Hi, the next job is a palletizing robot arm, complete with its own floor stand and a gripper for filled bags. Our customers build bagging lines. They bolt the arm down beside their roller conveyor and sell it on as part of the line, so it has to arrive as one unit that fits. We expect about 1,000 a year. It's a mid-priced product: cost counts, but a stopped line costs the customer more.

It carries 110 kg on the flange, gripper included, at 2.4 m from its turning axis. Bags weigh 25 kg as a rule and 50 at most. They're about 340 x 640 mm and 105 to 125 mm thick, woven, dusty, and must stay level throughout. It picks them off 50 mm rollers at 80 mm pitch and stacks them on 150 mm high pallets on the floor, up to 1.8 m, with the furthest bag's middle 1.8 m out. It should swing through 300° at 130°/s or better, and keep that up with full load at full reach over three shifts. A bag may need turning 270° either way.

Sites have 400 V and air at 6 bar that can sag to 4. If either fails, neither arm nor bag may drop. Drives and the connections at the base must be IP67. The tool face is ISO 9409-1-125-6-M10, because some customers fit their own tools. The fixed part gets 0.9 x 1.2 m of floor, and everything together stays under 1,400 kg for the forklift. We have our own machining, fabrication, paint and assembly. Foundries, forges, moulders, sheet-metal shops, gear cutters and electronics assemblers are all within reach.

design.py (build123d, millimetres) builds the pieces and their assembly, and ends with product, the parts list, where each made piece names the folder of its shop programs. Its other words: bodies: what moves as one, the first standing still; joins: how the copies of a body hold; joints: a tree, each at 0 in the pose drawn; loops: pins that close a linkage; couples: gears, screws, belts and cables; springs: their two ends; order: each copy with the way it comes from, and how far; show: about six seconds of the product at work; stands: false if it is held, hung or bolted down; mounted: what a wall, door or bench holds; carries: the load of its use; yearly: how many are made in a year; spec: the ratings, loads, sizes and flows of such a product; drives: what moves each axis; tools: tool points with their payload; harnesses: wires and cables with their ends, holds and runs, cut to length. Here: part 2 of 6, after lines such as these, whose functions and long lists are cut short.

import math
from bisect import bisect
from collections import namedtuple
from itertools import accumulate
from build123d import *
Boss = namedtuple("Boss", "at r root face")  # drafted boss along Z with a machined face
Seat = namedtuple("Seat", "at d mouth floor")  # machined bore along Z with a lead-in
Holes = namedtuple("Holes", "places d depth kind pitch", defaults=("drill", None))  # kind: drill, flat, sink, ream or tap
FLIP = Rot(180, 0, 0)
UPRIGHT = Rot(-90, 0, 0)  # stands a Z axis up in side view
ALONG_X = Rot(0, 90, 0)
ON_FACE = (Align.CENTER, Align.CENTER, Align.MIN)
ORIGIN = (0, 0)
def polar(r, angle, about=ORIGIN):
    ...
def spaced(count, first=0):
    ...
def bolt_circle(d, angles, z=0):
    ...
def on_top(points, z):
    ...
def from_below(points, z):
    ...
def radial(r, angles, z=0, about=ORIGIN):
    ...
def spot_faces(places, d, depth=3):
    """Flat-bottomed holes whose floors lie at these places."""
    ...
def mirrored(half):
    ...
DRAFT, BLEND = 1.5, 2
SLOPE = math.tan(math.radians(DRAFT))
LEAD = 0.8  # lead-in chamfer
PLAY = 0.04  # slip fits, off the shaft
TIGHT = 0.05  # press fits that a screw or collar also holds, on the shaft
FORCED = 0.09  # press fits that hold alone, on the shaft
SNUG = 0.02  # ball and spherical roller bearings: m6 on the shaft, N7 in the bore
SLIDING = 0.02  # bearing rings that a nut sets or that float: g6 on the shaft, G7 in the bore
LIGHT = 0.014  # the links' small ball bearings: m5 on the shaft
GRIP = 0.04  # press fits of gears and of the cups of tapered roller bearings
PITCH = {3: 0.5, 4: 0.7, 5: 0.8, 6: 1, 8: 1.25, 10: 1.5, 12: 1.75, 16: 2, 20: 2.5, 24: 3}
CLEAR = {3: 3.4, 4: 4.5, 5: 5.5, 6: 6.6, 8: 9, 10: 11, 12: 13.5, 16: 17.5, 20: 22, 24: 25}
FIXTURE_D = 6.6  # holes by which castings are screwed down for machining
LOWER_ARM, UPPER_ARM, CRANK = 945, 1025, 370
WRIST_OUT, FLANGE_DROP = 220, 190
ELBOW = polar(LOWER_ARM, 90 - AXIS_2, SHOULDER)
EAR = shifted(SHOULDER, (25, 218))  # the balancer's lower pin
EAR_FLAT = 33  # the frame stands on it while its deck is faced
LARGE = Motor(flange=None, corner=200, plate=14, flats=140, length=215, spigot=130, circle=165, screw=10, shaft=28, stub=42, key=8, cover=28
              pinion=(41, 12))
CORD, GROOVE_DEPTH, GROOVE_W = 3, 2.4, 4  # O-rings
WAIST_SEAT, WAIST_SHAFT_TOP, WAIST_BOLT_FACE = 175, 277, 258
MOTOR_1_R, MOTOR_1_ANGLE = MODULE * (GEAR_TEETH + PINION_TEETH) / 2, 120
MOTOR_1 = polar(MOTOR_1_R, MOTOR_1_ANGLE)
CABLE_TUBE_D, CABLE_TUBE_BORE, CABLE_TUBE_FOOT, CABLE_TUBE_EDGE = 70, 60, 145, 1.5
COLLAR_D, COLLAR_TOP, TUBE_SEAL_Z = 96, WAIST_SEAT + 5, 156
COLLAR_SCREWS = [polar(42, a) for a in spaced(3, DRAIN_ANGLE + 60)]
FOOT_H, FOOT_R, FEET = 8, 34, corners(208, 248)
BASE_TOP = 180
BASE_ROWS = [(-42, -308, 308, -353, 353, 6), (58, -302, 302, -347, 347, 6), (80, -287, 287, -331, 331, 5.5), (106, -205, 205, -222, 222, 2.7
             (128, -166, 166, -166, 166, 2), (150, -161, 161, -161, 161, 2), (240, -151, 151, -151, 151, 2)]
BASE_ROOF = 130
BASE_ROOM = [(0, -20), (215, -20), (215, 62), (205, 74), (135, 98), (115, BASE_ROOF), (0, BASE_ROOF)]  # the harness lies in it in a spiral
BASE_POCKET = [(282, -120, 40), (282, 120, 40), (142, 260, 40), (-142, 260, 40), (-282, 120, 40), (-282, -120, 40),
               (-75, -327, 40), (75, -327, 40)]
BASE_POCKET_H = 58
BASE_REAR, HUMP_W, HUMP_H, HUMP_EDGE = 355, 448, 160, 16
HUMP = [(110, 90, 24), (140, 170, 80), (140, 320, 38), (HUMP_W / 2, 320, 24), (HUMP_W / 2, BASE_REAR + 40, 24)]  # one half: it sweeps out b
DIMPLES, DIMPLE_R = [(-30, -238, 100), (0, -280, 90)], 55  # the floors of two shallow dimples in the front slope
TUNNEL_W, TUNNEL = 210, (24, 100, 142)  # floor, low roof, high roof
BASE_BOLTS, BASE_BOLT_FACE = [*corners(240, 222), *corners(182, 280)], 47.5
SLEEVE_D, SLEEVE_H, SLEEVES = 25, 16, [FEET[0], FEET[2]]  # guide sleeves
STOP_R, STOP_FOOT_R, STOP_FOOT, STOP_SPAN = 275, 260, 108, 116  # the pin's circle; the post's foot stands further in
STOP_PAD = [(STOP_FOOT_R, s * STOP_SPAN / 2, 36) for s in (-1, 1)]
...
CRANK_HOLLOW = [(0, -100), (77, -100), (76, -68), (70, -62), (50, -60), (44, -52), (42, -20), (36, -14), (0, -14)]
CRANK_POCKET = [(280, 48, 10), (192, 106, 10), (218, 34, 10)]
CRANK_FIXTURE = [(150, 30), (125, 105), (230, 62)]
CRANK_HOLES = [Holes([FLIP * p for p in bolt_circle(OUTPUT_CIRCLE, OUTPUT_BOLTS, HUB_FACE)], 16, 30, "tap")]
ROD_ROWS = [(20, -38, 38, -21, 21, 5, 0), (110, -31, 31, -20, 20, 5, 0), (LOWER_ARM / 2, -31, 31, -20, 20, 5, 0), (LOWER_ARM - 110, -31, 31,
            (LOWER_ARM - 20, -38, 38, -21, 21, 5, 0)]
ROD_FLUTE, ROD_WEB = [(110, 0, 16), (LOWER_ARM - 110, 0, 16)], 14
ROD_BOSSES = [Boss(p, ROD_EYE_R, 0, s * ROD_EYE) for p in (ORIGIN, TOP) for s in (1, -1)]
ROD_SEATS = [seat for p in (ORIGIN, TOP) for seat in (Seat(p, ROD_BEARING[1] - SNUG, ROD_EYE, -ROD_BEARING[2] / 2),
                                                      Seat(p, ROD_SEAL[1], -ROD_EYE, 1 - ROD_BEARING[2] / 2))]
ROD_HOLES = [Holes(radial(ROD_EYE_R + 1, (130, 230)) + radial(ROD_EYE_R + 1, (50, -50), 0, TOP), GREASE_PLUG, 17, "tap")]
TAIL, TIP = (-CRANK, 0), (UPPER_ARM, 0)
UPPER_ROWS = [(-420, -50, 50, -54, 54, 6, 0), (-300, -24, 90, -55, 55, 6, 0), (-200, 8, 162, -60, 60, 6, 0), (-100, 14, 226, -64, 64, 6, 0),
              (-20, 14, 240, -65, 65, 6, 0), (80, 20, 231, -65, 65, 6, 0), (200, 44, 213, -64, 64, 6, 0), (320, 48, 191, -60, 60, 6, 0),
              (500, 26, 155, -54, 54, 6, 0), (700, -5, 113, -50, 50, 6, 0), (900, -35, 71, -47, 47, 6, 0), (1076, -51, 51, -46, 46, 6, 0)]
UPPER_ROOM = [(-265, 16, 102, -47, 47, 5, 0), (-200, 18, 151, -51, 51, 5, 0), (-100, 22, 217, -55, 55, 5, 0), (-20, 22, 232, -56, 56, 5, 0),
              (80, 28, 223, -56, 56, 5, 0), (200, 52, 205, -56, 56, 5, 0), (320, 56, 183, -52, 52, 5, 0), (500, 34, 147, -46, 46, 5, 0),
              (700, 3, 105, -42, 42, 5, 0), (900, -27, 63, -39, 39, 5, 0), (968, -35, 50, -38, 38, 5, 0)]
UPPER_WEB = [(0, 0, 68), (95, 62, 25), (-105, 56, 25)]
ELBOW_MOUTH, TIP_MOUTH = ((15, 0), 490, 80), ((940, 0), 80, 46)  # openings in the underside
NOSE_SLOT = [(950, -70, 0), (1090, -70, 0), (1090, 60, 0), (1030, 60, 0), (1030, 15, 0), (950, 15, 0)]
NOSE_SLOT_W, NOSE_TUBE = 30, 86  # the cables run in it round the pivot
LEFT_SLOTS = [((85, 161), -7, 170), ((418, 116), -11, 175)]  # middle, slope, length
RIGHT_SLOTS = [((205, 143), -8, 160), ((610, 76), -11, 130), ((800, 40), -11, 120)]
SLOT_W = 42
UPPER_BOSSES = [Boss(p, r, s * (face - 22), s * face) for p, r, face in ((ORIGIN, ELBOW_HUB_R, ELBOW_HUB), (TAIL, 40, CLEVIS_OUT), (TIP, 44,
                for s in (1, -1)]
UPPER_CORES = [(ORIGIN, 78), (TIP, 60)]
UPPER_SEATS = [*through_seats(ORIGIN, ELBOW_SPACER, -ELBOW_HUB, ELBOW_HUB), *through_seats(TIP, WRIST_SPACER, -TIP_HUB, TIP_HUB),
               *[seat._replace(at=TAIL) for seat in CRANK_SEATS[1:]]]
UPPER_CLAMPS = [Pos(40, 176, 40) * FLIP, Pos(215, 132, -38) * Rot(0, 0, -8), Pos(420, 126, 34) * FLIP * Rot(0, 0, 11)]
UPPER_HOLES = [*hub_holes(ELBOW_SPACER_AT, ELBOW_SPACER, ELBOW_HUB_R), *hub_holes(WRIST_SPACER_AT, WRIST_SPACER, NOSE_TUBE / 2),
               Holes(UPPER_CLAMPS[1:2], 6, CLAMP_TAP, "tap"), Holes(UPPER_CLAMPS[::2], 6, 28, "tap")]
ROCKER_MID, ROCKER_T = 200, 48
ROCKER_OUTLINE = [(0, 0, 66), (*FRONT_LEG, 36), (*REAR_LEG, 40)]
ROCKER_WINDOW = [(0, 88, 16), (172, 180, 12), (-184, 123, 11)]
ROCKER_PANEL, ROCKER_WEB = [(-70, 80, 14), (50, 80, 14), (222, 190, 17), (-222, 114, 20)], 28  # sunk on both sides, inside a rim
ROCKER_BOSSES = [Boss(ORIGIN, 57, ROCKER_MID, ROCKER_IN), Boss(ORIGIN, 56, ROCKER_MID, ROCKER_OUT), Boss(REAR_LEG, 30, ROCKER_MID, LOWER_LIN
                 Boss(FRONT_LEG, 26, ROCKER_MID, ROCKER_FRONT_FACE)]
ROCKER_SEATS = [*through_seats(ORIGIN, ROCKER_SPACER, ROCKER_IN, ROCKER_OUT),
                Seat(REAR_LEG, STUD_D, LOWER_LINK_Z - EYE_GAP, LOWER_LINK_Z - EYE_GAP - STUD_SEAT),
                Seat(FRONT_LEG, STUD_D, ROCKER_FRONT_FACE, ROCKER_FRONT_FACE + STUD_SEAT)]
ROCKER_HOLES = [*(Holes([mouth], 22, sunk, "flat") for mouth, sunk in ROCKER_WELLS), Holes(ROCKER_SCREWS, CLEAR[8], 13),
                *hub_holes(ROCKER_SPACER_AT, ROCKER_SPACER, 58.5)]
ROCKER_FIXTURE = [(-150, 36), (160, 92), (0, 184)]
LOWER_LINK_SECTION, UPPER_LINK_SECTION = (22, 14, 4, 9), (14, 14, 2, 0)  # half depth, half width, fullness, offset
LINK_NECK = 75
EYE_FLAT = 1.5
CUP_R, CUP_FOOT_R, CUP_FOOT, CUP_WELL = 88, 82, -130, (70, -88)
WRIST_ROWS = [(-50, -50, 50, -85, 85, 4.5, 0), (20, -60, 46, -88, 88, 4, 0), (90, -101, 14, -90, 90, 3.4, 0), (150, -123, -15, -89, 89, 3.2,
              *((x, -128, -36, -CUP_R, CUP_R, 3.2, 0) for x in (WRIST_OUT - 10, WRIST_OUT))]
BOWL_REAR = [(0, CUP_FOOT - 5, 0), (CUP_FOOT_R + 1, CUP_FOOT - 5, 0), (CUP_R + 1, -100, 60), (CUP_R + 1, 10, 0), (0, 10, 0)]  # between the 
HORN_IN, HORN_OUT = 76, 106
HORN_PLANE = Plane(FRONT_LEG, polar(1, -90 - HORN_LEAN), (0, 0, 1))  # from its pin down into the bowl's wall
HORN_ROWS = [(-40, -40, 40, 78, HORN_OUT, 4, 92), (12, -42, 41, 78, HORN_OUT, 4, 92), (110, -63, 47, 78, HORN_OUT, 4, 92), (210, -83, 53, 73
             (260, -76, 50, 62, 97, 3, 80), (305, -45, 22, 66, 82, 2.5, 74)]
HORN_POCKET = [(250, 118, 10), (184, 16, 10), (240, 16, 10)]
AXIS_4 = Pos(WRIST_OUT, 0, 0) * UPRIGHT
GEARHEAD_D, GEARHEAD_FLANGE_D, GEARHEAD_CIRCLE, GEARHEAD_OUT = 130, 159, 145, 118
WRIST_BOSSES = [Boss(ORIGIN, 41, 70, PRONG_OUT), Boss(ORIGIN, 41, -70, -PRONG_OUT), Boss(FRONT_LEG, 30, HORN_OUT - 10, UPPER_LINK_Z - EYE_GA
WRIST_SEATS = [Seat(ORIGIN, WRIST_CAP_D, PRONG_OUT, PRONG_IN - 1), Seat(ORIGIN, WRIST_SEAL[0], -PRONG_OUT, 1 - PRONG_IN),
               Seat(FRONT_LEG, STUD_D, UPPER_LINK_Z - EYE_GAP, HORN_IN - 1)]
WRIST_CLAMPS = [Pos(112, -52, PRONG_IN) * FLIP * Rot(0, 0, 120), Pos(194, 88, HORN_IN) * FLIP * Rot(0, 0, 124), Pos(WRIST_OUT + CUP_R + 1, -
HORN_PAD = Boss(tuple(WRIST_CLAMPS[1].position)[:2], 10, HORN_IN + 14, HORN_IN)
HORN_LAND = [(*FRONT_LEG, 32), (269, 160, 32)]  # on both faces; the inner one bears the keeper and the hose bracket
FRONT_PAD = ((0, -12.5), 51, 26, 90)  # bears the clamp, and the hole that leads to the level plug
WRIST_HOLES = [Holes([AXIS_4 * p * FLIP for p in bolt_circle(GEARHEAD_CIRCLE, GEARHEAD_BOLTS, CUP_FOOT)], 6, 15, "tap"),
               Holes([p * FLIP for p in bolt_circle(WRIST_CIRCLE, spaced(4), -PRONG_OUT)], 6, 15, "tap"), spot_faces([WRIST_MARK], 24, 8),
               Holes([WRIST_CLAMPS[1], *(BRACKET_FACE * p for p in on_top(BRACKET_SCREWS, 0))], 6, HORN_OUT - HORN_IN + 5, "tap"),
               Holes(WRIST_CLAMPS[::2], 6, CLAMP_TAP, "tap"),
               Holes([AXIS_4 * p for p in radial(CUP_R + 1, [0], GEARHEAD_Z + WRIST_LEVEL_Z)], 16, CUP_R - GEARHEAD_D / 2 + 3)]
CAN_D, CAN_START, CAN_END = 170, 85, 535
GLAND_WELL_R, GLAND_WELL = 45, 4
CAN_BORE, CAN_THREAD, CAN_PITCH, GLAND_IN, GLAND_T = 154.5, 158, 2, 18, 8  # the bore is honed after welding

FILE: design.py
CAN_PILOT, CAN_PILOT_L, CAN_RELIEF_L = 156, 6, 14  # the head's spigot centres the tube for welding; the hone runs out behind it
BALANCER_BOSSES = [Boss(ORIGIN, EYE_R + SLOPE * (EYE_W / 2 - abs(face)), 0, face) for face in BALANCER_FACES[::-1]]
BALANCER_SEATS = [Seat(ORIGIN, BALANCER_BEARING[1] - SNUG, BALANCER_FACES[1], -BALANCER_BEARING[2] / 2),
                  Seat(ORIGIN, LINK_SEAL[1], BALANCER_FACES[0], 1 - BALANCER_BEARING[2] / 2)]
HEAD_ROWS = [(15, -30, 30, -17, 20, 3, 0), (44, -56, 56, -19, 23, 2.6, 0), (62, -74, 74, -56, 56, 2.1, 0), (76, -83, 83, -80, 80, 2, 0),
             (CAN_START, -85, 85, -85, 85, 2, 0)]
HEAD_ROOM = [(0, 62), (30, 64), (62, 78), (70, CAN_START - 1), (70, CAN_START + CAN_PILOT_L + 1), (0, CAN_START + CAN_PILOT_L + 1)]
BALANCER_SPAN = math.dist(ELBOW, EAR)
BALANCER_ANGLE = math.degrees(math.atan2(EAR[1] - ELBOW[1], EAR[0] - ELBOW[0]))
PULL_ROD_D, PULL_ROD_L, PULL_THREAD, PULL_ENDS, EYE_NECK = 30, 445, 20, (30, 36), 170
PISTON_D, PISTON_T = 152.5, 12
GUIDE_RING = (CAN_BORE - 3.5, CAN_BORE - 0.5, 3 - PISTON_T, -3)  # bore, outside and span of the piston's guide strip
BUSH = (30, 34, 20)
PISTON_AT = BALANCER_SPAN - EYE_NECK - PULL_ROD_L
SPRING_FITTED, SPRING_FREE = CAN_END - GLAND_IN - PISTON_AT, 560
# The springs are of opposite hand and pull with 2.3 to 5.3 kN; from upright to full reach their stress swings by under 300 MPa.
OUTER_SPRING, INNER_SPRING = (12.5, 149, 11), (10, 116, 14.5)  # wire, outside, active coils
SPRING_RIM, SPRING_RIM_H = (INNER_SPRING[1] + 1, OUTER_SPRING[1] - 2 * OUTER_SPRING[0] - 1), 9  # on piston and gland: it centres both springs
ROD_EYE_HOLES = [Holes([Pos(EYE_NECK, 0, 0) * Rot(0, 90, 0)], PULL_THREAD, 35, "tap")]

# ---------------------------------------------------------------- claw, from the flange face
ADAPTER, ADAPTER_T = (180, 240), 20  # it stays on the robot; the claw comes off it in one piece
PILOT_BORE, PILOT_H = 72, 6  # a ring centres the adapter in the flange's recess
RAIL_DOWEL, DOWEL_FLOAT = 8, 1.5  # each rail is dowelled to deck and adapter; there one dowel enters a hole, the other a slot
CLAW_RAIL, CLAW_RAIL_X = (20, 560, 80), 78
END_PLATE_T = 4
CLAW_DECK_Z, CLAW_DECK_T = -ADAPTER_T - CLAW_RAIL[2], 10
CLAW_UNDER = CLAW_DECK_Z - CLAW_DECK_T
TONGUE_W, TONGUE_ROOT, TONGUE_END = 140, 100, 412
CLAW_QUARTER = [(TONGUE_END, TONGUE_W / 2, 3), (TONGUE_ROOT, TONGUE_W / 2, 15), (TONGUE_ROOT, 215, 15), (320, 215, 12), (320, 290, 12)]
RAIL_TOP_SCREWS, RAIL_FOOT_SCREWS, RAIL_END_SCREWS = (-105, -75, 75, 105), (-205, -80, 80, 205), (20, 60)
HOSE_PORT = (-165, 42, 44)  # along the rail, above its foot, across
BLOCK_H, BLOCK_L, BLOCK_W, BLOCK_BOLTS, BLOCK_FOOT, BLOCK_Y = 33.3, 127, 38, 95, 14, 255  # pillow block UCP204
BLOCK_RING_D, BLOCK_SET_SCREW = 28.2, Pos(14.1, 0, 17) * Rot(0, 90, 0)
JAW = (160, CLAW_UNDER - BLOCK_H)
JAW_SHAFT_D, JAW_SPAN, JAW_T = 20, 620, 20
JAW_MIDDLE_D, JAW_MIDDLE = 35, BLOCK_Y - 20  # a stalled cylinder bends it with 51 MPa at the lever's weld
JAW_LOCK_D, JAW_LOCK_CIRCLE, JAW_LOCK_SCREWS, JAW_LOCK_SCREW = 47, 34, 8, 6  # a taper locking assembly holds each arm with 270 N m; a stall asks 70
JAW_ARM = [(0, 0, 35), (-28, -22, 14), (5, -75, -20), (39, -140, 14), (20, -20, 34)]
BAR, BAR_AT = (25, 50), (39, -123)
BAR_SCREWS = (-16, 16)
# Plates on the jaw arms' outer faces reach across the bag's ends. They swing within 187 of the jaw's axis, and the rollers lie 207 below it.
BAG_STOP = [(51, -47, 8), (51, -97, 6), (24, -97, 6), (24, -176, 10), (-40, -180, 15), (-110, -150, 12), (-110, -118, 12), (10, -47, 15)]
BAG_STOP_T, BAG_STOP_SCREWS = 10, [(39, -60), (39, -84)]
BAG_STOP_FACE = JAW_SPAN / 2 + JAW_T + BAG_STOP_T
FINGERS, FINGER_PITCH, FINGER_D, FINGER_BEND, FINGER_DROP, FINGER_REACH = 8, 80, 12, 28, 115, 145
FINGER_YS = [FINGER_PITCH * (k - (FINGERS - 1) / 2) for k in range(FINGERS)]
CENTRING, CENTRING_T, CENTRING_SCREWS = (560, 80), 2, (-240, 0, 240)
# A jaw is held shut with 93 N m at 4 bar and 140 at 6. With 50 kg under the pads, axis 1 braking at full speed and reach asks up to 85.
LEVER_R, LEVER_LEAN = 85, 15
LEVER_PIN = polar(LEVER_R, 90 - LEVER_LEAN, JAW)
CYLINDER_FOOT, FOOT_SLOT = (40, TONGUE_W, 50), 40  # a clevis across the tongue's end, and the depth of its slot
CYLINDER_PIN = (TONGUE_END - CYLINDER_FOOT[0] / 2, -72)
CYLINDER_SIDE, CYLINDER_BODY, CYLINDER_CAP, CYLINDER_EYE, JAW_STROKE = 75, (26, 166), 25, 16, 60
JAW_BORE, JAW_ROD = 63, 20
CYLINDER_SPAN = math.dist(CYLINDER_PIN, LEVER_PIN)
CYLINDER_PORTS = (38, 154)
PIVOT_D, PIVOT_THREAD, PIVOT_STUB, PIVOT_HEAD = 16, 12, 18, (24, 11)  # the lever's shoulder screw, ISO 7379
FOOT_PIN_L = 60
RIB, RIB_SPAN = (16, 30), (CLAW_RAIL_X + CLAW_RAIL[0] / 2, TONGUE_END - CYLINDER_FOOT[0])
RIB_Y, RIB_SCREWS, RIB_END_Z = (TONGUE_W - RIB[0]) / 2, (125, 195, 265, 335), 12
PAD_X, PAD_CYLINDER, PAD_STROKE, PAD_PLATE = 72, (54, 120, 84), 40, 10
PAD_BORE, PAD_ROD, PAD_GUIDE, PAD_GUIDE_Y = 40, 16, 20, 41
PAD, PAD_T, PAD_SCREWS, SINK_D = (110, 420), 4, [(0, -56), (0, 56)], 11.2
# Lengthwise the rubber-faced pads and the fingers hold 1400 N at the regulator's 5 bar, 1150 at 4; 50 kg asks 973 when axis 1 brakes at full speed and reach.
FACING_T = 3
PAD_OUT = 20  # the pads meet the bag with stroke in hand
PAD_Z = CLAW_UNDER - PAD_CYLINDER[2] - 2 - PAD_OUT - PAD_PLATE
PAD_MOUNTS = [(-20, -30), (-20, 30)]
VALVE, VALVE_AT, VALVE_SCREWS = (72, 70, 92), (-272, -252), [(-20, 0), (20, 0)]
BAG_FLOOR = JAW[1] + BAR_AT[1] + BAR[1] / 2 - FINGER_DROP + FINGER_D / 2
BAG = (344, 640, PAD_Z - PAD_T - FACING_T - BAG_FLOOR)


# ---------------------------------------------------------------- lofted bodies
def section(x, y0, y1, z0, z1, n, mid, slope, side):
    """The outline across X at x: y0 to y1 wide at height mid, z0 to z1 high. n: 2 an ellipse, 3 full, 6 nearly square; (above, below) if they differ. Both halves lean in from mid by slope, the draft."""
    y, half, edges = (y0 + y1) / 2, (y1 - y0) / 2, []
    for high, power in zip((z1 - mid, z0 - mid), n if isinstance(n, tuple) else (n, n)):
        if abs(high) < 1e-6:
            edges.append(Edge.make_line((x, y1, mid), (x, y0, mid)))
            continue
        lean = min(slope * abs(high), 0.6 * half)
        turns = [k * math.pi / 400 for k in range(401)]
        rise = [abs(math.sin(t)) ** (2 / power) if 0 < k < 400 else 0 for k, t in enumerate(turns)]
        fine = [Vector(x, y + (half - lean * r) * math.copysign(abs(math.cos(t)) ** (2 / power), math.cos(t)), mid + high * r) for t, r in zip(turns, rise)]
        run = [0, *accumulate((b - a).length for a, b in zip(fine, fine[1:]))]
        spots = [(bisect(run, s := run[-1] * k / 12) - 1, s) for k in range(1, 12)]
        points = [fine[0], *(fine[i] + (fine[i + 1] - fine[i]) * ((s - run[i]) / (run[i + 1] - run[i])) for i, s in spots), fine[-1]]
        ways = [Vector(0, -lean, way * high).normalized() * (run[-1] / 12) for way in (1, -1)]
        edges.append(Edge.make_spline(points, ways, parameters=list(range(13)), scale=False))
    return Wire([edges[side < 0], Edge.make_line((x, y0, mid), (x, y1, mid))] if side else edges)


def rounded(s, depth, how):
    """Rows that close the end s over depth: a "dome", a barrel about "y" or "z" (which narrows at its tip, for draft), or "flat" with an edge of that radius."""
    x, y0, y1, z0, z1, n, mid = s
    y, out = (y0 + y1) / 2, []
    for f in (0.12, 0.2, 0.3, 0.4, 0.5, 0.6, 0.7, 0.8, 0.87, 0.93, 0.97, 0.99, 1):
        fy, fz = {"dome": (f, f), "y": (1, f), "z": (f, 1 - (1 - f) ** 4 * 1.3), "flat": (1, 1)}[how]
        edge = abs(depth) * (1 - f) * (how == "flat")
        out.append((x + depth * (1 - math.sqrt(1 - f * f)), y + (y0 - y) * fy + edge, y + (y1 - y) * fy - edge, mid + (z0 - mid) * fz + edge,
                    mid + (z1 - mid) * fz - edge, n, mid))
    return out


def even(rows):
    """Rows at even steps, on curves that pass through the given ones and never overshoot them: a loft through uneven sections bulges."""
    flat = [(*r[:5], *(r[5] if isinstance(r[5], tuple) else (r[5], r[5])), r[6]) for r in rows]
    steps = [math.hypot(b[0] - a[0], max(abs(v - u) for u, v in zip(a[1:5], b[1:5]))) for a, b in zip(flat, flat[1:])]
    rates = [[(v - u) / h for u, v in zip(a, b)] for a, b, h in zip(flat, flat[1:], steps)]
    slopes = [rates[0], *([2 * p * q / (p + q) if p * q > 0 else 0 for p, q in zip(a, b)] for a, b in zip(rates, rates[1:])), rates[-1]]
    out, count = [], min(max(round(sum(steps) / 15), 20), 40)
    for i in range(count):
        s, k = i * sum(steps) / (count - 1), 0
        while k < len(steps) - 1 and s > steps[k]:
            s, k = s - steps[k], k + 1
        t, h = s / steps[k], steps[k]
        r = [(1 + 2 * t) * (1 - t) ** 2 * a + t * (1 - t) ** 2 * h * p + t * t * (3 - 2 * t) * b + t * t * (t - 1) * h * q
             for a, b, p, q in zip(flat[k], flat[k + 1], slopes[k], slopes[k + 1])]
        out.append((*r[:5], (r[5], r[6]), r[7]))
    return out


def laid(rows, wall, start, end, past):
    rows = [(*r[:5], r[5] if len(r) > 5 else 2.5, r[6] if len(r) > 6 else (r[3] + r[4]) / 2) for r in rows]
    if wall:
        slope = lambda k, i: (rows[min(k + 1, len(rows) - 1)][i] - rows[max(k - 1, 0)][i]) / (rows[min(k + 1, len(rows) - 1)][0] - rows[max(k - 1, 0)][0])
        rows = [(r[0], *(r[i] + wall * math.hypot(1, slope(k, i)) * (1 if i % 2 else -1) for i in range(1, 5)), *r[5:]) for k, r in enumerate(rows)]
    for way, how in ((1, start), (-1, end)):
        first, rest = (rows[0], rows[1:]) if way > 0 else (rows[-1], rows[-2::-1])
        first = (first[0] + way * (wall if how else -past * bool(wall)), *first[1:])
        rows = ((rounded(first, way * max(how[0] - wall, 1), how[1]) if how else [first]) + rest)[::way]
    return even(rows)


def body(rows, wall=0.0, start=None, end=None, side=0, past=1.0, draft=1.5, at=Plane.XY):
    """A smooth solid along X through rows (x, y0, y1, z0, z1, n, mid); n and mid may be left off; mid = z0 (a flat bottom) is for solid bodies with square or dome ends only.
    start, end: (depth, "dome", "y", "z" or "flat") closes that end inside the first or last x, round or with an edge radius, and the next row lies further in than depth; None cuts it square and leaves it open.
    With wall: the room inside, which runs past an open end. side: 1 or -1 gives only what lies above or below mid; a room then reaches 1 past it, so that a half shell is the one less the other. at: where X, Y and Z lie."""
    rows = [(*r[:6], r[6] - side * bool(wall)) for r in laid(rows, wall, start, end, past)]
    near = [(rows[max(k - 1, 0)], rows[min(k + 1, len(rows) - 1)]) for k in range(len(rows))]
    steep = [min(math.hypot(1, max(abs(b[1] - a[1]), abs(b[2] - a[2])) / (b[0] - a[0])), 4) for a, b in near]
    return Solid.make_loft([at * section(*r, math.tan(math.radians(draft)) * s, side) for r, s in zip(rows, steep)])


# ---------------------------------------------------------------- features
def outline(circles):
    """A sketch that runs anticlockwise round circles (x, y, r); a negative radius is a hollow."""
    runs = []
    for (x0, y0, r0), (x1, y1, r1) in zip(circles, circles[1:] + circles[:1]):
        out = math.degrees(math.atan2(y1 - y0, x1 - x0) - math.acos((r0 - r1) / math.hypot(x1 - x0, y1 - y0)))
        runs.append((Vector(polar(r0, out, (x0, y0))), Vector(polar(r1, out, (x1, y1)))))
    with BuildSketch() as sketch:
        with BuildLine():
            for (a, b), (c, _) in zip(runs, runs[1:] + runs[:1]):
                Line(a, b)
                TangentArc(b, c, tangent=b - a)
        make_face()
    return sketch.sketch


def cornered(points):
    """A sketch through corners (x, y, r), each rounded by its radius."""
    if sum(a[0] * b[1] - a[1] * b[0] for a, b in zip(points, points[1:] + points[:1])) < 0:
        points = points[::-1]
    with BuildSketch() as sketch:
        Polygon(*[p[:2] for p in points], align=None)
        for x, y, r in points:
            if r:
                fillet(sketch.vertices().sort_by_distance((x, y, 0))[0], r)
    return sketch.sketch


def oblong(at, length, width, slope=0):
    with BuildSketch() as sketch:
        with Locations(at):
            SlotOverall(length, width, rotation=slope)
    return sketch.sketch


def slab(sketch, root, face, edge=0, draft=DRAFT):
    """The sketch drawn from one Z to another with draft, its far edge rounded."""
    way = 1 if face > root else -1
    flat = Pos(0, 0, root) * sketch.face()
    with BuildPart() as part:
        extrude(flat if flat.normal_at().Z * way > 0 else -flat, abs(face - root), taper=draft)
        if edge:
            fillet(part.edges().group_by(Axis.Z)[-1 if way > 0 else 0], edge)
    return part.part


def prism(sketch, z0, z1):
    return slab(sketch, z0, z1, draft=0)


def turned(profile):
    """A profile (r, z) revolved about Z."""
    with BuildPart() as part:
        with BuildSketch(Plane.XZ):
            Polygon(*profile, align=None)
        revolve(axis=Axis.Z)
    return part.part


def ring_profile(bore, outside, z0, z1, edge=0):
    r, big = bore / 2, outside / 2
    if not edge:
        return [(r, z0), (big, z0), (big, z1), (r, z1)]
    inside = [(r + edge, z1), (r, z1 - edge), (r, z0 + edge), (r + edge, z0)] if r else [(0, z1), (0, z0)]
    return [(big - edge, z0), (big, z0 + edge), (big, z1 - edge), (big - edge, z1), *inside]


def ring(bore, outside, z0, z1, edge=0):
    return turned(ring_profile(bore, outside, z0, z1, edge))


def add_bosses(bosses, stock=0, blend=0):
    cones = []
    for at, r, root, face in bosses:
        end = face + math.copysign(stock, face - root)
        cones.append(Pos(*at) * turned([(0, root), (r + SLOPE * abs(face - root), root), (r - SLOPE * stock, end), (0, end)]))
    add(cones)
    if blend:
        fillet(edges(Select.NEW), blend)


def creases(part):
    """The edges at which two faces meet at more than 30 degrees."""
    sides = {}
    for face in part.faces():
        for edge in face.edges():
            sides.setdefault(edge, []).append(face.normal_at(edge @ 0.5))
    return [edge for edge, normals in sides.items() if normals[0].get_angle(normals[-1]) > 30]


def cast_hole(at, d, low, high, parting=0):
    """A hole that the two halves of a mould leave, narrowest at the parting."""
    return Pos(*at) * turned([(0, low), (d / 2 + SLOPE * (parting - low), low), (d / 2, parting), (d / 2 + SLOPE * (high - parting), high), (0, high)])


def bore_seats(seats, frame=Location()):
    for at, d, mouth, floor in seats:
        down = math.copysign(1, floor - mouth)
        bore = turned([(0, mouth - down / 2), (d / 2 + LEAD + 0.5, mouth - down / 2), (d / 2, mouth + down * LEAD), (d / 2, floor), (0, floor)])
        add(frame * Pos(*at) * bore, mode=Mode.SUBTRACT)


def pilot_of(holes):
    """Diameter and full depth of the drill that starts these holes."""
    if holes.kind == "tap":
        pitch = holes.pitch or PITCH[holes.d]
        return round(holes.d - pitch, 1), holes.depth + 2 * pitch
    return round(holes.d) - 0.25 if holes.kind == "ream" else holes.d, holes.depth


def drill_holes(groups):
    for holes in groups:
        d, depth = pilot_of(holes)
        step = [(d / 2, holes.depth), (d / 2, depth)] if depth > holes.depth else []
        point = {"flat": 0, "ream": 0.3 * holes.d}.get(holes.kind, 0.3 * d)
        mouth = [(SINK_D / 2, 0), (d / 2, (SINK_D - d) / 2)] if holes.kind == "sink" else [(holes.d / 2, 0)]
        bit = turned([(r, -z) for r, z in [(0, 0), *mouth, (holes.d / 2, holes.depth), *step, (0, depth + point)]])
        add([place * bit for place in holes.places], mode=Mode.SUBTRACT)


def fixture_holes(points, frame=Location()):
    with Locations(*[frame * Pos(*p) for p in points]):
        Cylinder(FIXTURE_D / 2, 700, mode=Mode.SUBTRACT)


def clamp_pads(places):
    """Leaves a pad for each cable clamp in the room of a hollow arm."""
    add([place * turned([(0, 0), (16, 0), (24, -30), (0, -30)]) for place in places], mode=Mode.SUBTRACT)


# ---------------------------------------------------------------- base and frame
def base_body(stock=0):
    with BuildPart() as base:
        add(body(BASE_ROWS, draft=0, at=Plane.ZX))
        split(bisect_by=Plane.XY.offset(FOOT_H))
        split(bisect_by=Plane.XY.offset(BASE_TOP), keep=Keep.BOTTOM)
        add(slab(cornered(mirrored(HUMP)), FOOT_H, HUMP_H, HUMP_EDGE))
        with Locations((0, BASE_REAR + 50, 0)):
            Box(2 * HUMP_W, 100, 400, mode=Mode.SUBTRACT)
        add([slab(outline(STOP_PAD), FOOT_H + 10, STOP_FOOT + stock), BASE_EARTH * ring(0, EARTH_PAD, -9, stock)])
        add([slab(outline([(*a, FOOT_R), (*b, FOOT_R)]), FOOT_H, -stock) for a, b in zip(BASE_BOLTS, BASE_BOLTS[4:])])
        with Locations(*BASE_BOLTS):
            add(turned(BOLT_WELL), mode=Mode.SUBTRACT)
        with Locations(*DIMPLES):
            Sphere(DIMPLE_R, align=ON_FACE, mode=Mode.SUBTRACT)
    return base.part


def base_room():
    floor, low, high = TUNNEL
    with BuildPart() as room:
        tunnel = cornered([(20, floor, 5), (BASE_REAR + 30, floor, 0), (BASE_REAR + 30, high, 0), (225, high, 20), (170, low - 2, 20), (20, low - 2, 5)])
        add(Plane.YZ * prism(tunnel, -TUNNEL_W / 2, TUNNEL_W / 2))
        add(prism(cornered([(-60, 0, 0), (60, 0, 0), (TUNNEL_W / 2 + 5, 240, 0), (TUNNEL_W / 2 + 5, 400, 0), (-TUNNEL_W / 2 - 5, 400, 0),
                            (-TUNNEL_W / 2 - 5, 240, 0)]), 0, 200), mode=Mode.INTERSECT)
        add(turned(BASE_ROOM))
        add(slab(cornered(BASE_POCKET), BASE_ROOM[0][1], BASE_POCKET_H, 10))
        add(turned([(0, BASE_ROOF - 5), (46, BASE_ROOF - 5), (CABLE_TUBE_BORE / 2, BASE_ROOF + 11), (CABLE_TUBE_BORE / 2, BASE_TOP + 20), (0, BASE_TOP + 20)]))
    return room.part


def make_base():
    with BuildPart() as base:
        add(base_body())
        add(base_room(), mode=Mode.SUBTRACT)
        bore_seats(BASE_SEATS)
        drill_holes([*BASE_HOLES, BASE_NOTCHES])
    return base.part


STOP_POST_HOLES = [spot_faces(STOP_BOLTS + [STOP_MARK], 28, 5), Holes(STOP_BOLTS, CLEAR[16], STOP_BOLT_FACE + 1), Holes(STOP_BUFFERS, 8, 15, "tap"),
                   Holes([UPRIGHT * FLIP], STOP_DOWEL[0] + 0.03, STOP_DOWEL[1] / 2 + 2, "ream")]


def stop_post_body(stock=0):
    with BuildPart() as post:
        add([slab(cornered(STOP_SIDE), 0, s * (STOP_HALF + 5)) for s in (1, -1)])
        add(Plane.ZY * prism(cornered(mirrored(STOP_FRONT)), -STOP_HALF, STOP_HALF), mode=Mode.INTERSECT)
        split(bisect_by=Plane.ZX.offset(-stock))
        fillet([edge for edge in creases(post.part) if edge.center().Y > 1], 3)
    return post.part


def make_stop_post():
    with BuildPart() as post:
        add(stop_post_body())
        drill_holes(STOP_POST_HOLES)
    return post.part


def housing_flutes():
    flute = Pos(HOUSING_FOOT_R + 26, 0, HOUSING_FOOT) * Rot(0, 9, 0) * ring(0, 60, -20, 100)
    return [Rot(0, 0, a) * flute for a in spaced(FLUTES, 180 / FLUTES)]


def housing_pads(stock=0):
    """The frame's seat and the motor's pad."""
    with BuildSketch() as land:
        with BuildLine() as middle:
            CenterArc(ORIGIN, LAND_R, MOTOR_1_ANGLE + LAND_GAP, 360 - 2 * LAND_GAP)
        SlotArc(middle.edge(), LAND_W)
    return [slab(land.sketch, HOUSING_TOP, DECK_Z + stock), Rot(0, 0, MOTOR_1_ANGLE) * slab(cornered(MOTOR_PAD), HOUSING_TOP, DOME_TOP + stock)]

def make_waist_housing():
    with BuildPart() as housing:
        add(turned(HOUSING_PROFILE))
        add(housing_pads())
        add([ring(0, 2 * GEAR_ROOM_R, CASE_ROOF, GEAR_ROOF), turned(AIR_ROOM)], mode=Mode.SUBTRACT)
        add(housing_flutes(), mode=Mode.SUBTRACT)
        bore_seats(HOUSING_SEATS)
        drill_holes(HOUSING_HOLES)
    return housing.part


def frame_body(stock=0):
    with BuildPart() as frame:
        add(UPRIGHT * ring(*DECK_RING, DECK_Z - stock, DECK_Z + 5))
        split(bisect_by=Plane.XY.offset(-RING_FLAT))
        add(UPRIGHT * slab(cornered(DECK), DECK_Z + 3, DECK_TOP, 8, draft=0))
        add(UPRIGHT * Pos(*STOP_PIN_SEAT.at) * ring(0, 2 * STOP_BOSS_R, DECK_Z + 10, STOP_BOSS_TOP, 3))
        add(UPRIGHT * prism(outline([(0, 0, 46), (*MOTOR_1, LARGE.corner / 2 + 4)]), DECK_Z - 10, DECK_TOP + 10), mode=Mode.SUBTRACT)
        add([well * ring(0, 28, 0, DECK_TOP - FRAME_BOLT_FACE) for well in FRAME_WELLS], mode=Mode.SUBTRACT)
        add(slab(outline(LEFT_CHEEK), -CHEEK_IN, -CHEEK_OUT, 8))
        split(bisect_by=Plane.ZX.offset(EAR[1] + EAR_FLAT), keep=Keep.BOTTOM)
        add(slab(outline(RIGHT_CHEEK), CHEEK_IN, CHEEK_OUT, 8))
        add(prism(cornered(FRONT_WALL), -CHEEK_IN - 2, CHEEK_IN + 2))
        for stop, bracket in zip(END_STOPS, STOP_BRACKETS):
            add(stop * Rot(90, 0, 0) * prism(cornered(bracket), END_BUFFER[0] / 2, abs(stop.position.Z) - CHEEK_IN - 2))
        add([UPRIGHT * ring(0, 2 * DOME_R + 8, DECK_Z, DOME_TOP + 2), UPRIGHT * Pos(*FILLER) * ring(0, 34, DECK_Z, DECK_TOP)], mode=Mode.SUBTRACT)
        with Locations(CLAMP_POST):
            Box(*POST_SIZE, align=ON_FACE)
        add_bosses(FRAME_BOSSES, stock, BLEND)
        add_bosses([Boss(LUG, 16, s * (CHEEK_OUT - 10), s * (CHEEK_OUT + 5)) for s in (1, -1)], blend=BLEND)
    return frame.part


def frame_windows():
    return [prism(oblong(*LEFT_WINDOW), 8 - CHEEK_IN, -CHEEK_OUT - 70), prism(oblong(*RIGHT_WINDOW), CHEEK_IN - 8, CHEEK_OUT + 20)]


def make_frame():
    with BuildPart() as frame:
        add(frame_body())
        add(frame_windows(), mode=Mode.SUBTRACT)
        bore_seats(FRAME_SEATS)
        bore_seats([STOP_PIN_SEAT], UPRIGHT)
        drill_holes(FRAME_HOLES)
        fixture_holes(DECK_FIXTURE, UPRIGHT)
    return frame.part


KNEE_TURN = 90 + math.degrees(math.asin(CARRIER_BEND / (HOOP_R - CARRIER_BEND)))  # from the carrier's spoke into its hoop
SPOKE_END = math.sqrt(HOOP_R * (HOOP_R - 2 * CARRIER_BEND))
CARRIER_HOLES = [Holes([Pos(CARRIER_D / 2, -CARRIER_OFF, screw.position.Y) * ALONG_X for screw in CARRIER_SCREWS], 5, CARRIER_D + 2, "tap")]


def make_cable_carrier():
    with BuildPart() as carrier:
        with BuildLine():
            FilletPolyline((0, -CARRIER_OFF, CARRIER_TOP), (0, -CARRIER_OFF, HOOP_Z), (0, -SPOKE_END, HOOP_Z), radius=CARRIER_BEND)
            TangentArc((0, -SPOKE_END, HOOP_Z), (*polar(HOOP_R, -KNEE_TURN), HOOP_Z), tangent=(0, -1, 0))
            hoop = ThreePointArc(*[(*polar(HOOP_R, -KNEE_TURN - HOOP_ARC * k / 2), HOOP_Z) for k in range(3)])
            tip = polar(CARRIER_BEND, -KNEE_TURN - HOOP_ARC - HOOP_CURL, polar(HOOP_R - CARRIER_BEND, -KNEE_TURN - HOOP_ARC))
            TangentArc(hoop @ 1, (*tip, HOOP_Z), tangent=hoop % 1)
        with BuildSketch(Plane((0, -CARRIER_OFF, CARRIER_TOP))):
            Circle(CARRIER_D / 2)
        sweep()
        chamfer([edge for face in carrier.faces().filter_by(GeomType.PLANE) for edge in face.edges()], 1)
        drill_holes(CARRIER_HOLES)
    return carrier.part


def make_gear_cover():
    with BuildPart() as cover:
        with BuildSketch(Plane.XZ):
            add(cornered([(GEAR_COVER_R, 0, 0), *GEAR_COVER_SKIN, *((r, z, 0) for r, z in GEAR_COVER_INSIDE[::-1])]))
        revolve(axis=Axis.Z)
        chamfer(cover.edges().group_by(Axis.Z)[0].sort_by(SortBy.LENGTH)[-1], 1)
        drill_holes(GEAR_COVER_HOLES)
    return cover.part


# ---------------------------------------------------------------- arms and links
def lower_arm_body(stock=0):
    with BuildPart() as arm:
        add(body(LOWER_ROWS, start=(136, "z"), end=(72, "z")))
        add_bosses(LOWER_BOSSES, stock)
        add(ARM_LUG_AT * slab(cornered(ARM_LUG), ARM_STOP_Z - ARM_LUG_W / 2, ARM_STOP_Z + ARM_LUG_W / 2))
        add(turned(HUB_RELIEF), mode=Mode.SUBTRACT)
    return arm.part


def lower_arm_rooms():
    """The hollow with its window and hub slot, the step that the crank turns in, and the fork's gap."""
    with BuildPart() as room:
        add(body(LOWER_ROOM))
        add(ring(0, 2 * CRANK_ROOM_R + 28, -120, HUB_SLOT[0] - 2), mode=Mode.SUBTRACT)
        clamp_pads(LOWER_CLAMPS)
        add(prism(cornered(HUB_FAN), *HUB_SLOT))
        add(prism(oblong(*LOWER_WINDOW), 30, 110))
        add(Plane.XZ * prism(cornered([(CROTCH, -FORK_IN, 30), (1050, -FORK_IN, 0), (1050, FORK_IN, 0), (CROTCH, FORK_IN, 30)]), -110, 160))
    return [room.part, turned([(0, -100), (CRANK_ROOM_R + 3, -100), (CRANK_ROOM_R, HUB_LEFT - 5), (CRANK_ROOM_R - 5, HUB_LEFT), (0, HUB_LEFT)])]


def make_lower_arm():
    with BuildPart() as arm:
        add(lower_arm_body())
        add(lower_arm_rooms(), mode=Mode.SUBTRACT)
        bore_seats(LOWER_SEATS)
        drill_holes(LOWER_HOLES)
        fixture_holes(LOWER_FIXTURE)
    return arm.part


def clevis_gap(way, stock=0):
    with BuildPart() as gap:
        add(prism(outline([(way * (CRANK + x), y, r) for x, y, r in CLEVIS_GAP][::way]), -CLEVIS_IN, CLEVIS_IN))
        add(Pos(way * CRANK, 0) * ring(0, ROD_SEAL[0] - 2, -CLEVIS_IN, stock - CLEVIS_PAD), mode=Mode.SUBTRACT)
    return gap.part


def crank_body(stock=0):
    with BuildPart() as crank:
        add(slab(outline(CRANK_DISC), CRANK_PARTING, -84, 8))
        add(CRANK_LUG_AT * slab(cornered(CRANK_LUG), CRANK_PARTING, -75))
        add(slab(outline(CRANK_BEAM), CRANK_PARTING, CLEVIS_OUT - 4, 6))
        add(slab(outline(CRANK_BEAM), CRANK_PARTING, 4 - CLEVIS_OUT, 6))
        add_bosses(CRANK_BOSSES, stock, BLEND)
        add(slab(outline(CRANK_POCKET), CLEVIS_OUT, CRANK_PARTING + 2, 5), mode=Mode.SUBTRACT)
    return crank.part


def make_crank():
    with BuildPart() as crank:
        add(crank_body())
        add(turned(CRANK_SPIGOT))
        add([turned(CRANK_HOLLOW), clevis_gap(1)], mode=Mode.SUBTRACT)
        bore_seats(CRANK_SEATS)
        drill_holes(CRANK_HOLES)
        fixture_holes(CRANK_FIXTURE)
    return crank.part


def eye_flats(length, r):
    add(slab(rectangle(3 * length, 2 * (r - EYE_FLAT)), 0, EYE_W) + slab(rectangle(3 * length, 2 * (r - EYE_FLAT)), 0, -EYE_W), mode=Mode.INTERSECT)


def parallel_rod_body(stock=0):
    with BuildPart() as rod:
        add(body(ROD_ROWS))
        add([slab(outline(ROD_FLUTE), s * ROD_EYE, s * ROD_WEB / 2, 4, draft=10) for s in (1, -1)], mode=Mode.SUBTRACT)
        add_bosses(ROD_BOSSES, stock)
        eye_flats(LOWER_ARM, ROD_EYE_R + SLOPE * ROD_EYE)
    return rod.part


def make_parallel_rod():
    with BuildPart() as rod:
        add(parallel_rod_body())
        bore_seats(ROD_SEATS)
        drill_holes(ROD_HOLES)
    return rod.part


def upper_arm_body(stock=0):
    with BuildPart() as arm:
        add(body(UPPER_ROWS, start=(50, "z"), end=(51, "z")))
        for s in (1, -1):
            add(slab(outline(UPPER_WEB), 0, s * (ELBOW_HUB - 3), 8))
        add_bosses(UPPER_BOSSES, stock)
        add([cast_hole(*core, -90, 90) for core in UPPER_CORES], mode=Mode.SUBTRACT)
    return arm.part


def upper_arm_rooms(stock=0):
    with BuildPart() as room:
        add(body(UPPER_ROOM))
        clamp_pads(UPPER_CLAMPS)
        add(Plane.XZ * prism(oblong(*ELBOW_MOUTH), -90, 90))
        add(Plane.XZ * prism(oblong(*TIP_MOUTH), -20, 70))
        add(prism(cornered(NOSE_SLOT), -NOSE_SLOT_W / 2, NOSE_SLOT_W / 2))
        add([ring(0, 2 * ELBOW_HUB_R, -90, 90), Pos(*TIP) * ring(0, NOSE_TUBE, -90, 90)], mode=Mode.SUBTRACT)
        for s, slots in ((-1, LEFT_SLOTS), (1, RIGHT_SLOTS)):
            add([prism(oblong(at, length, SLOT_W, slope), s * 20, s * 85) for at, slope, length in slots])
    return [room.part, clevis_gap(-1, stock)]


def make_upper_arm():
    with BuildPart() as arm:
        add(upper_arm_body())
        add(upper_arm_rooms(), mode=Mode.SUBTRACT)
        bore_seats(UPPER_SEATS)
        drill_holes(UPPER_HOLES)
    return arm.part


def rocker_body(stock=0):
    with BuildPart() as rocker:
        for s in (1, -1):
            add(slab(outline(ROCKER_OUTLINE), ROCKER_MID, ROCKER_MID + s * ROCKER_T / 2, 7))
        for s in (1, -1):
            add(slab(outline(ROCKER_WINDOW), ROCKER_MID + s * ROCKER_T, ROCKER_MID, draft=2), mode=Mode.SUBTRACT)
            add(slab(outline(ROCKER_PANEL), ROCKER_MID + s * (ROCKER_T / 2 + 1), ROCKER_MID + s * ROCKER_WEB / 2, 2, draft=3), mode=Mode.SUBTRACT)
        add_bosses(ROCKER_BOSSES, stock, BLEND)
    return rocker.part


def make_rocker():
    with BuildPart() as rocker:
        add(rocker_body())
        bore_seats(ROCKER_SEATS)
        drill_holes(ROCKER_HOLES)
        fixture_holes(ROCKER_FIXTURE)
    return rocker.part


def eye_bosses(*points):
    return [Boss(p, EYE_R, 0, s * EYE_W / 2) for p in points for s in (1, -1)]


def eye_seats(at, way=1):
    """Bearing seat from the cap's side, seal seat from the stud's side."""
    lip = way * (EYE_LIP - EYE_W / 2)
    return [Seat(at, LINK_BEARING[1] - SNUG, way * EYE_W / 2, lip), Seat(at, LINK_SEAL[1], -way * EYE_W / 2, lip + way)]


def link_body(length, shank, stock=0):
    y, z, n, out = shank
    half = [(18, -30, 30, -21, 21, 3, 0), (LINK_NECK, -y - 5, y + 5, out / 2 - z - 2, out / 2 + z + 2, n, 0), (2 * LINK_NECK, -y, y, out - z, out + z, n, 0)]
    with BuildPart() as link:
        add(body(half + [(length - row[0], *row[1:]) for row in half[::-1]]))
        add_bosses(eye_bosses(ORIGIN, (length, 0)), stock)
        eye_flats(length, EYE_R + SLOPE * EYE_W / 2)
    return link.part


def make_link(length, shank, far_way):
    with BuildPart() as link:
        add(link_body(length, shank))
        bore_seats(eye_seats(ORIGIN) + eye_seats((length, 0), far_way))
    return link.part


def make_lower_link():
    return make_link(LOWER_ARM, LOWER_LINK_SECTION, 1)


def make_upper_link():
    return make_link(UPPER_ARM, UPPER_LINK_SECTION, -1)


def fork_gap():
    with BuildPart() as gap:
        add(prism(rectangle(2 * WRIST_OUT - 40, 300), -PRONG_IN, PRONG_IN))
        with BuildSketch(Pos(WRIST_OUT, 0)):
            add(cornered(BOWL_REAR))
        revolve(axis=Axis(AXIS_4), mode=Mode.SUBTRACT)
    return gap.part


def wrist_housing_body(stock=0):
    well_r, well_z = CUP_WELL
    with BuildPart() as housing:
        add(body(WRIST_ROWS, start=(50, "z")))
        revolve(housing.faces().sort_by(Axis.X)[-1].split(Plane.XY), Axis(AXIS_4), 180)
        add(fork_gap(), mode=Mode.SUBTRACT)
        add(body(HORN_ROWS, start=(40, "z"), at=HORN_PLANE))
        add([AXIS_4 * ring(0, 2 * CUP_FOOT_R, CUP_FOOT - stock, well_z), WRIST_CLAMPS[2] * slab(oblong(*FRONT_PAD), -14, 0, 2)])
        add(slab(outline(HORN_POCKET), HORN_IN - 10, HORN_OUT - 13, 5), mode=Mode.SUBTRACT)
        add([slab(outline(HORN_LAND), HORN_PAD.root, face) for face in (HORN_IN, HORN_OUT + 2)])
        add_bosses(WRIST_BOSSES, stock)
        add_bosses([HORN_PAD])
        bore = GEARHEAD_D / 2 - stock
        add(AXIS_4 * turned([(0, CUP_FOOT - 10), (bore, CUP_FOOT - 10), (bore, well_z - stock), (well_r, well_z + well_r - GEARHEAD_D / 2), (well_r + 2, 0),
                             (0, 0)]), mode=Mode.SUBTRACT)
    return housing.part


def make_wrist_housing():
    with BuildPart() as housing:
        add(wrist_housing_body())
        add(AXIS_4 * turned([(0, CUP_FOOT), (GEARHEAD_D / 2 + LEAD, CUP_FOOT), (GEARHEAD_D / 2 - LEAD, CUP_FOOT + 2 * LEAD), (0, CUP_FOOT + 2 * LEAD)]),
            mode=Mode.SUBTRACT)
        bore_seats(WRIST_SEATS)
        drill_holes(WRIST_HOLES)
    return housing.part


# ---------------------------------------------------------------- balancer
def balancer_head_body(stock=0):
    with BuildPart() as head:
        add(body(HEAD_ROWS))
        add_bosses(BALANCER_BOSSES, stock, BLEND)
    return head.part


def make_balancer_head():
    with BuildPart() as head:
        add(balancer_head_body())
        add(ALONG_X * ring(0, CAN_PILOT - 3 * PLAY, CAN_START - 1, CAN_START + CAN_PILOT_L, LEAD))
        add(ALONG_X * turned(HEAD_ROOM), mode=Mode.SUBTRACT)
        bore_seats(BALANCER_SEATS)
    return head.part


def balancer_eye_body(stock=0):
    with BuildPart() as eye:
        add(body([(15, -30, 30, -19, 19, 3, 0), (50, -24, 24, -19, 19, 2.4, 0), (EYE_NECK + 5, -22, 22, -22, 22, 2, 0)]))
        split(bisect_by=Plane.YZ.offset(EYE_NECK + stock), keep=Keep.BOTTOM)
        add_bosses(BALANCER_BOSSES, stock, BLEND)
    return eye.part


def make_balancer_eye():
    with BuildPart() as eye:
        add(balancer_eye_body())
        bore_seats(BALANCER_SEATS)
        drill_holes(ROD_EYE_HOLES)
    return eye.part


def spring_rim(z, way):
    """Outline of the rim between the springs, from inside out."""
    inner, outer, top = SPRING_RIM[0] / 2, SPRING_RIM[1] / 2, z + way * SPRING_RIM_H
    return [(inner, z), (inner, top - way * LEAD), (inner + LEAD, top), (outer - LEAD, top), (outer, top - way * LEAD), (outer, z)]


CAN_L, CAN_BEVEL = CAN_END - CAN_START, 2
CAN_PROFILE = [(CAN_BORE / 2, CAN_RELIEF_L), (CAN_PILOT / 2, CAN_RELIEF_L), (CAN_PILOT / 2, LEAD), (CAN_PILOT / 2 + LEAD, 0),
               (CAN_D / 2 - CAN_BEVEL, 0), (CAN_D / 2, CAN_BEVEL), (CAN_D / 2, CAN_L - 1), (CAN_D / 2 - 1, CAN_L),
               (CAN_THREAD / 2 + 1, CAN_L), (CAN_THREAD / 2, CAN_L - 1), (CAN_THREAD / 2, CAN_L - GLAND_IN - 5), (CAN_THREAD / 2 - 1, CAN_L - GLAND_IN - 5),
               (CAN_THREAD / 2 - 1, CAN_L - GLAND_IN - 12), (CAN_BORE / 2, CAN_L - GLAND_IN - 13)]

GLAND_PROFILE = [(BUSH[1] / 2 - 1, -GLAND_IN), *spring_rim(-GLAND_IN, -1), (CAN_THREAD / 2 - 2, -GLAND_IN), (CAN_THREAD / 2, 2 - GLAND_IN),
                 (CAN_THREAD / 2, -4), (CAN_THREAD / 2 - 1.5, -4), (CAN_THREAD / 2 - 1.5, 0), (CAN_D / 2, 0), (CAN_D / 2, GLAND_T - 3), (CAN_D / 2 - 3, GLAND_T),
                 (GLAND_WELL_R + 1, GLAND_T), (GLAND_WELL_R, GLAND_T - 1), (GLAND_WELL_R, GLAND_WELL), (BUSH[1] / 2 + LEAD, GLAND_WELL),
                 (BUSH[1] / 2, GLAND_WELL - LEAD), (BUSH[1] / 2, GLAND_WELL - BUSH[2]), (BUSH[1] / 2 - 1, GLAND_WELL - BUSH[2])]
GLAND_HOLES = [Holes(bolt_circle(120, spaced(4, 45), GLAND_T), 10, 10)]  # for a pin spanner
PISTON_PROFILE = [(PULL_THREAD / 2 + 0.25, -PISTON_T), (PISTON_D / 2 - 1, -PISTON_T), (PISTON_D / 2, 1 - PISTON_T),
                  *ring_profile(PISTON_D, GUIDE_RING[0], *GUIDE_RING[2:]), (PISTON_D / 2, -1), (PISTON_D / 2 - 1, 0), *spring_rim(0, 1)[::-1],
                  (PULL_THREAD / 2 + 0.25, 0)]


def thread_end(d, shoulder, tip, pitch):
    """Outline of a threaded end from its shoulder: relief, thread, chamfer."""
    way, r, deep = math.copysign(1, tip - shoulder), d / 2, 0.7 * pitch
    return [(r - deep, shoulder), (r - deep, shoulder + way * 2 * pitch), (r, shoulder + way * 2 * pitch), (r, tip - way * deep), (r - deep, tip), (0, tip)]


PULL_ROD_PROFILE = [*thread_end(PULL_THREAD, 0, -PULL_ENDS[1], PITCH[PULL_THREAD])[::-1], (PULL_ROD_D / 2 - 1, 0), (PULL_ROD_D / 2 - PLAY / 2, 1),
                    (PULL_ROD_D / 2 - PLAY / 2, PULL_ROD_L - 1), (PULL_ROD_D / 2 - 1, PULL_ROD_L),
                    *thread_end(PULL_THREAD, PULL_ROD_L, PULL_ROD_L + PULL_ENDS[0], PITCH[PULL_THREAD])]


def make_turned(profile, holes=()):
    with BuildPart() as part:
        with BuildSketch(Plane.XZ):
            Polygon(*profile, align=None)
        revolve(axis=Axis.Z)
        drill_holes(holes)
    return part.part


def make_balancer_tube():
    return make_turned(CAN_PROFILE)


def make_balancer_gland():
    return make_turned(GLAND_PROFILE, GLAND_HOLES)


def make_balancer_piston():
    return make_turned(PISTON_PROFILE)


def make_balancer_rod():
    return make_turned(PULL_ROD_PROFILE)


def make_spring(wire, outside, coils):
    return ring(outside - 2 * wire, outside, 0, SPRING_FITTED)


def make_outer_spring():
    return make_spring(*OUTER_SPRING)


def make_inner_spring():
    return make_spring(*INNER_SPRING)


# ---------------------------------------------------------------- shafts, pins, sleeves and caps
def shaft_profile(start, *steps):
    """Outline of a stepped shaft from steps (diameter, end), each outer corner with a lead-in."""
    points, r0, z = [(0, start)], 0, start
    for d, end in (*steps, (0, None)):
        r = d / 2
        lead = LEAD if abs(r - r0) > 1.5 * LEAD else abs(r - r0)
        points += [(r0, z), (r - lead, z), (r, z + lead)] if r > r0 else [(r0, z - lead), (r0 - lead, z), (r, z)]
        r0, z = r, end
    return [p for p, q in zip(points, points[1:] + points[:1]) if math.dist(p, q) > 1e-6]


def cap_profile(bore, depth, outside, pocket, top):
    """A cap that is pressed into a bore; its pocket (diameter, Z of its roof) takes the lock nut."""
    r, inner = (bore + FORCED) / 2, pocket[0] / 2
    return [(0, pocket[1]), (inner, pocket[1]), (inner, -depth), (r - LEAD, -depth), (r, LEAD - depth), (r, 0), (outside / 2, 0), (outside / 2, top - 1.5),
            (outside / 2 - 3, top), (0, top)]


ELBOW_SHAFT_END, WRIST_SHAFT_END, ROD_PIN_END = ROCKER_CONES[1] + 12, WRIST_NUT_Z + 10, PIN_NUT_Z + 11
ELBOW_SHAFT_PROFILE = shaft_profile(BALANCER_Z - STUD_END, (LINK_BEARING[0] + LIGHT, BALANCER_Z - EYE_LIP), (LINK_SEAL[0], BALANCER_Z + EYE_GAP),
                                    (56, -FORK_OUT - ELBOW_FLANGE[1]), (ELBOW_FLANGE[0], -FORK_OUT), (ELBOW_SEAL[0] - PLAY, -ELBOW_CONE),
                                    (ELBOW_BEARING.bore - SLIDING, FORK_OUT), (ROCKER_SEAL[0] - PLAY, ROCKER_CONES[0]),
                                    (ROCKER_BEARING.bore - SLIDING, ELBOW_SHAFT_END))
ELBOW_SHAFT_HOLES = [Holes([p * FLIP for p in bolt_circle(ELBOW_CIRCLE, spaced(6), -FORK_OUT - ELBOW_FLANGE[1])], CLEAR[8], ELBOW_FLANGE[1] + 1)]
WRIST_SHAFT_PROFILE = shaft_profile(-PRONG_OUT - WRIST_FLANGE[1], (WRIST_FLANGE[0], -PRONG_OUT), (WRIST_SEAL[0] - PLAY, -WRIST_CONE),
                                    (WRIST_BEARING.bore - SLIDING, WRIST_SHAFT_END))
WRIST_SHAFT_HOLES = [Holes([p * FLIP for p in bolt_circle(WRIST_CIRCLE, spaced(4), -PRONG_OUT - WRIST_FLANGE[1])], CLEAR[6], WRIST_FLANGE[1] + 1)]
ROD_PIN_PROFILE = shaft_profile(-CLEVIS_OUT, (PIN_HEAD[0], PIN_HEAD[1] - CLEVIS_OUT), (ROD_BEARING[0] - SLIDING, ROD_PIN_END))
ROD_PIN_HOLES = [Holes([Pos(0, 0, -CLEVIS_OUT) * FLIP, Pos(0, 0, ROD_PIN_END)], 12, 16, "tap")]  # for a puller
STUD_PROFILE = shaft_profile(-EYE_GAP - STUD_L, (STUD_D + TIGHT, -EYE_GAP), (LINK_SEAL[0], EYE_LIP), (LINK_BEARING[0] + LIGHT, STUD_END))
STUD_HOLES = [Holes(from_below([ORIGIN], -EYE_GAP - STUD_L), 8, 16, "tap")]
STOP_PIN_PROFILE = [*shaft_profile(-STOP_PIN_H, (STOP_PIN_D, 0))[:3], (STOP_PIN_D / 2, -STOP_COLLAR[1] - 5), (STOP_COLLAR[0] / 2, -STOP_COLLAR[1]),
                    *shaft_profile(-STOP_COLLAR[1], (STOP_COLLAR[0], 0), (STOP_SHANK_D - 3 * PLAY, STOP_SHANK_H))[3:]]
STOP_PIN_HOLES = [Holes(on_top([ORIGIN], STOP_SHANK_H), 8, 18, "tap")]
ELBOW_SLEEVE_PROFILE = ring_profile(ELBOW_BEARING.bore + PLAY, ELBOW_SEAL[0] - PLAY, ELBOW_CONE, ELBOW_NUT_Z, LEAD)
WRIST_SLEEVE_PROFILE = [*shaft_profile(-WRIST_NUT_Z, (WRIST_CAP_D - PLAY, -PRONG_IN), (WRIST_SEAL[0] - PLAY, -WRIST_CONE))[1:-1],
                        *ring_profile(WRIST_BEARING.bore + PLAY, WRIST_CAP_D, -WRIST_NUT_Z, -WRIST_CONE, LEAD)[4:]]
ROD_SPACER_PROFILE, ROD_BUSH_PROFILE = (ring_profile(ROD_BEARING[0] + PLAY, ROD_SEAL[0] - PLAY, ROD_BEARING[2] / 2, z, LEAD) for z in (CLEVIS_PAD, PIN_NUT_Z))
ROD_RING_PROFILE = ring_profile(ROD_SEAL[1], ROD_BEARING[1] - SNUG + FORCED, ROD_BEARING[2] / 2, ROD_EYE, LEAD)
GUIDE_SLEEVE_PROFILE = ring_profile(16, SLEEVE_D - PLAY, -SLEEVE_H / 2, SLEEVE_H / 2, 1)
PLAIN_TUBE = ring_profile(CABLE_TUBE_BORE, CABLE_TUBE_D - PLAY, CABLE_TUBE_FOOT, DOME_TOP + 3, CABLE_TUBE_EDGE)
TUBE_GROOVE = (CABLE_TUBE_D - PLAY, CABLE_TUBE_D - 2 * GROOVE_DEPTH, TUBE_SEAL_Z - GROOVE_W / 2, TUBE_SEAL_Z + GROOVE_W / 2)
CABLE_TUBE_PROFILE = [*PLAIN_TUBE[:2], *ring_profile(*TUBE_GROOVE), *ring_profile(CABLE_TUBE_D - PLAY, COLLAR_D, WAIST_SEAT, COLLAR_TOP), *PLAIN_TUBE[2:]]
CABLE_TUBE_HOLES = [Holes(on_top(COLLAR_SCREWS, COLLAR_TOP), CLEAR[5], 6)]
LINK_CAP_PROFILE = cap_profile(LINK_BEARING[1] - SNUG, CAP_DEPTH, 70, (45, -4), 5)
ROCKER_CAP_PROFILE = cap_profile(ROCKER_BEARING.outside - GRIP, 10, 108, (70, -2), 5)
WRIST_CAP_PROFILE = cap_profile(WRIST_CAP_D, 8, WRIST_FLANGE[0], (55, -2), 5)


def make_elbow_shaft():
    return make_turned(ELBOW_SHAFT_PROFILE, ELBOW_SHAFT_HOLES)


def make_wrist_shaft():
    return make_turned(WRIST_SHAFT_PROFILE, WRIST_SHAFT_HOLES)


def make_rod_pin():
    return make_turned(ROD_PIN_PROFILE, ROD_PIN_HOLES)


def make_link_stud():
    return make_turned(STUD_PROFILE, STUD_HOLES)


def make_stop_pin():
    return make_turned(STOP_PIN_PROFILE, STOP_PIN_HOLES)


def spacer_profile(spacer):
    return ring_profile(spacer.bore, spacer.bearing.outside - GRIP + TIGHT, -spacer.length / 2, spacer.length / 2, 0.5)


def spacer_holes(spacer):
    r = spacer.bearing.outside / 2
    return [Holes(radial(r, (spacer.spread, -spacer.spread)), SPACER_PORT, r - spacer.bore / 2 + 1), Holes(radial(r, [0]), CLEAR[6], SPACER_POCKET, "flat")]


def make_spacer(spacer):
    return make_turned(spacer_profile(spacer), spacer_holes(spacer))


def make_elbow_spacer():
    return make_spacer(ELBOW_SPACER)


def make_wrist_spacer():
    return make_spacer(WRIST_SPACER)


def make_rocker_spacer():
    return make_spacer(ROCKER_SPACER)


def make_elbow_sleeve():
    return make_turned(ELBOW_SLEEVE_PROFILE)


def make_wrist_sleeve():
    return make_turned(WRIST_SLEEVE_PROFILE)


def make_rod_spacer():
    return make_turned(ROD_SPACER_PROFILE)


def make_rod_bush():
    return make_turned(ROD_BUSH_PROFILE)


def make_rod_ring():
    return make_turned(ROD_RING_PROFILE)


def make_guide_sleeve():
    return make_turned(GUIDE_SLEEVE_PROFILE)
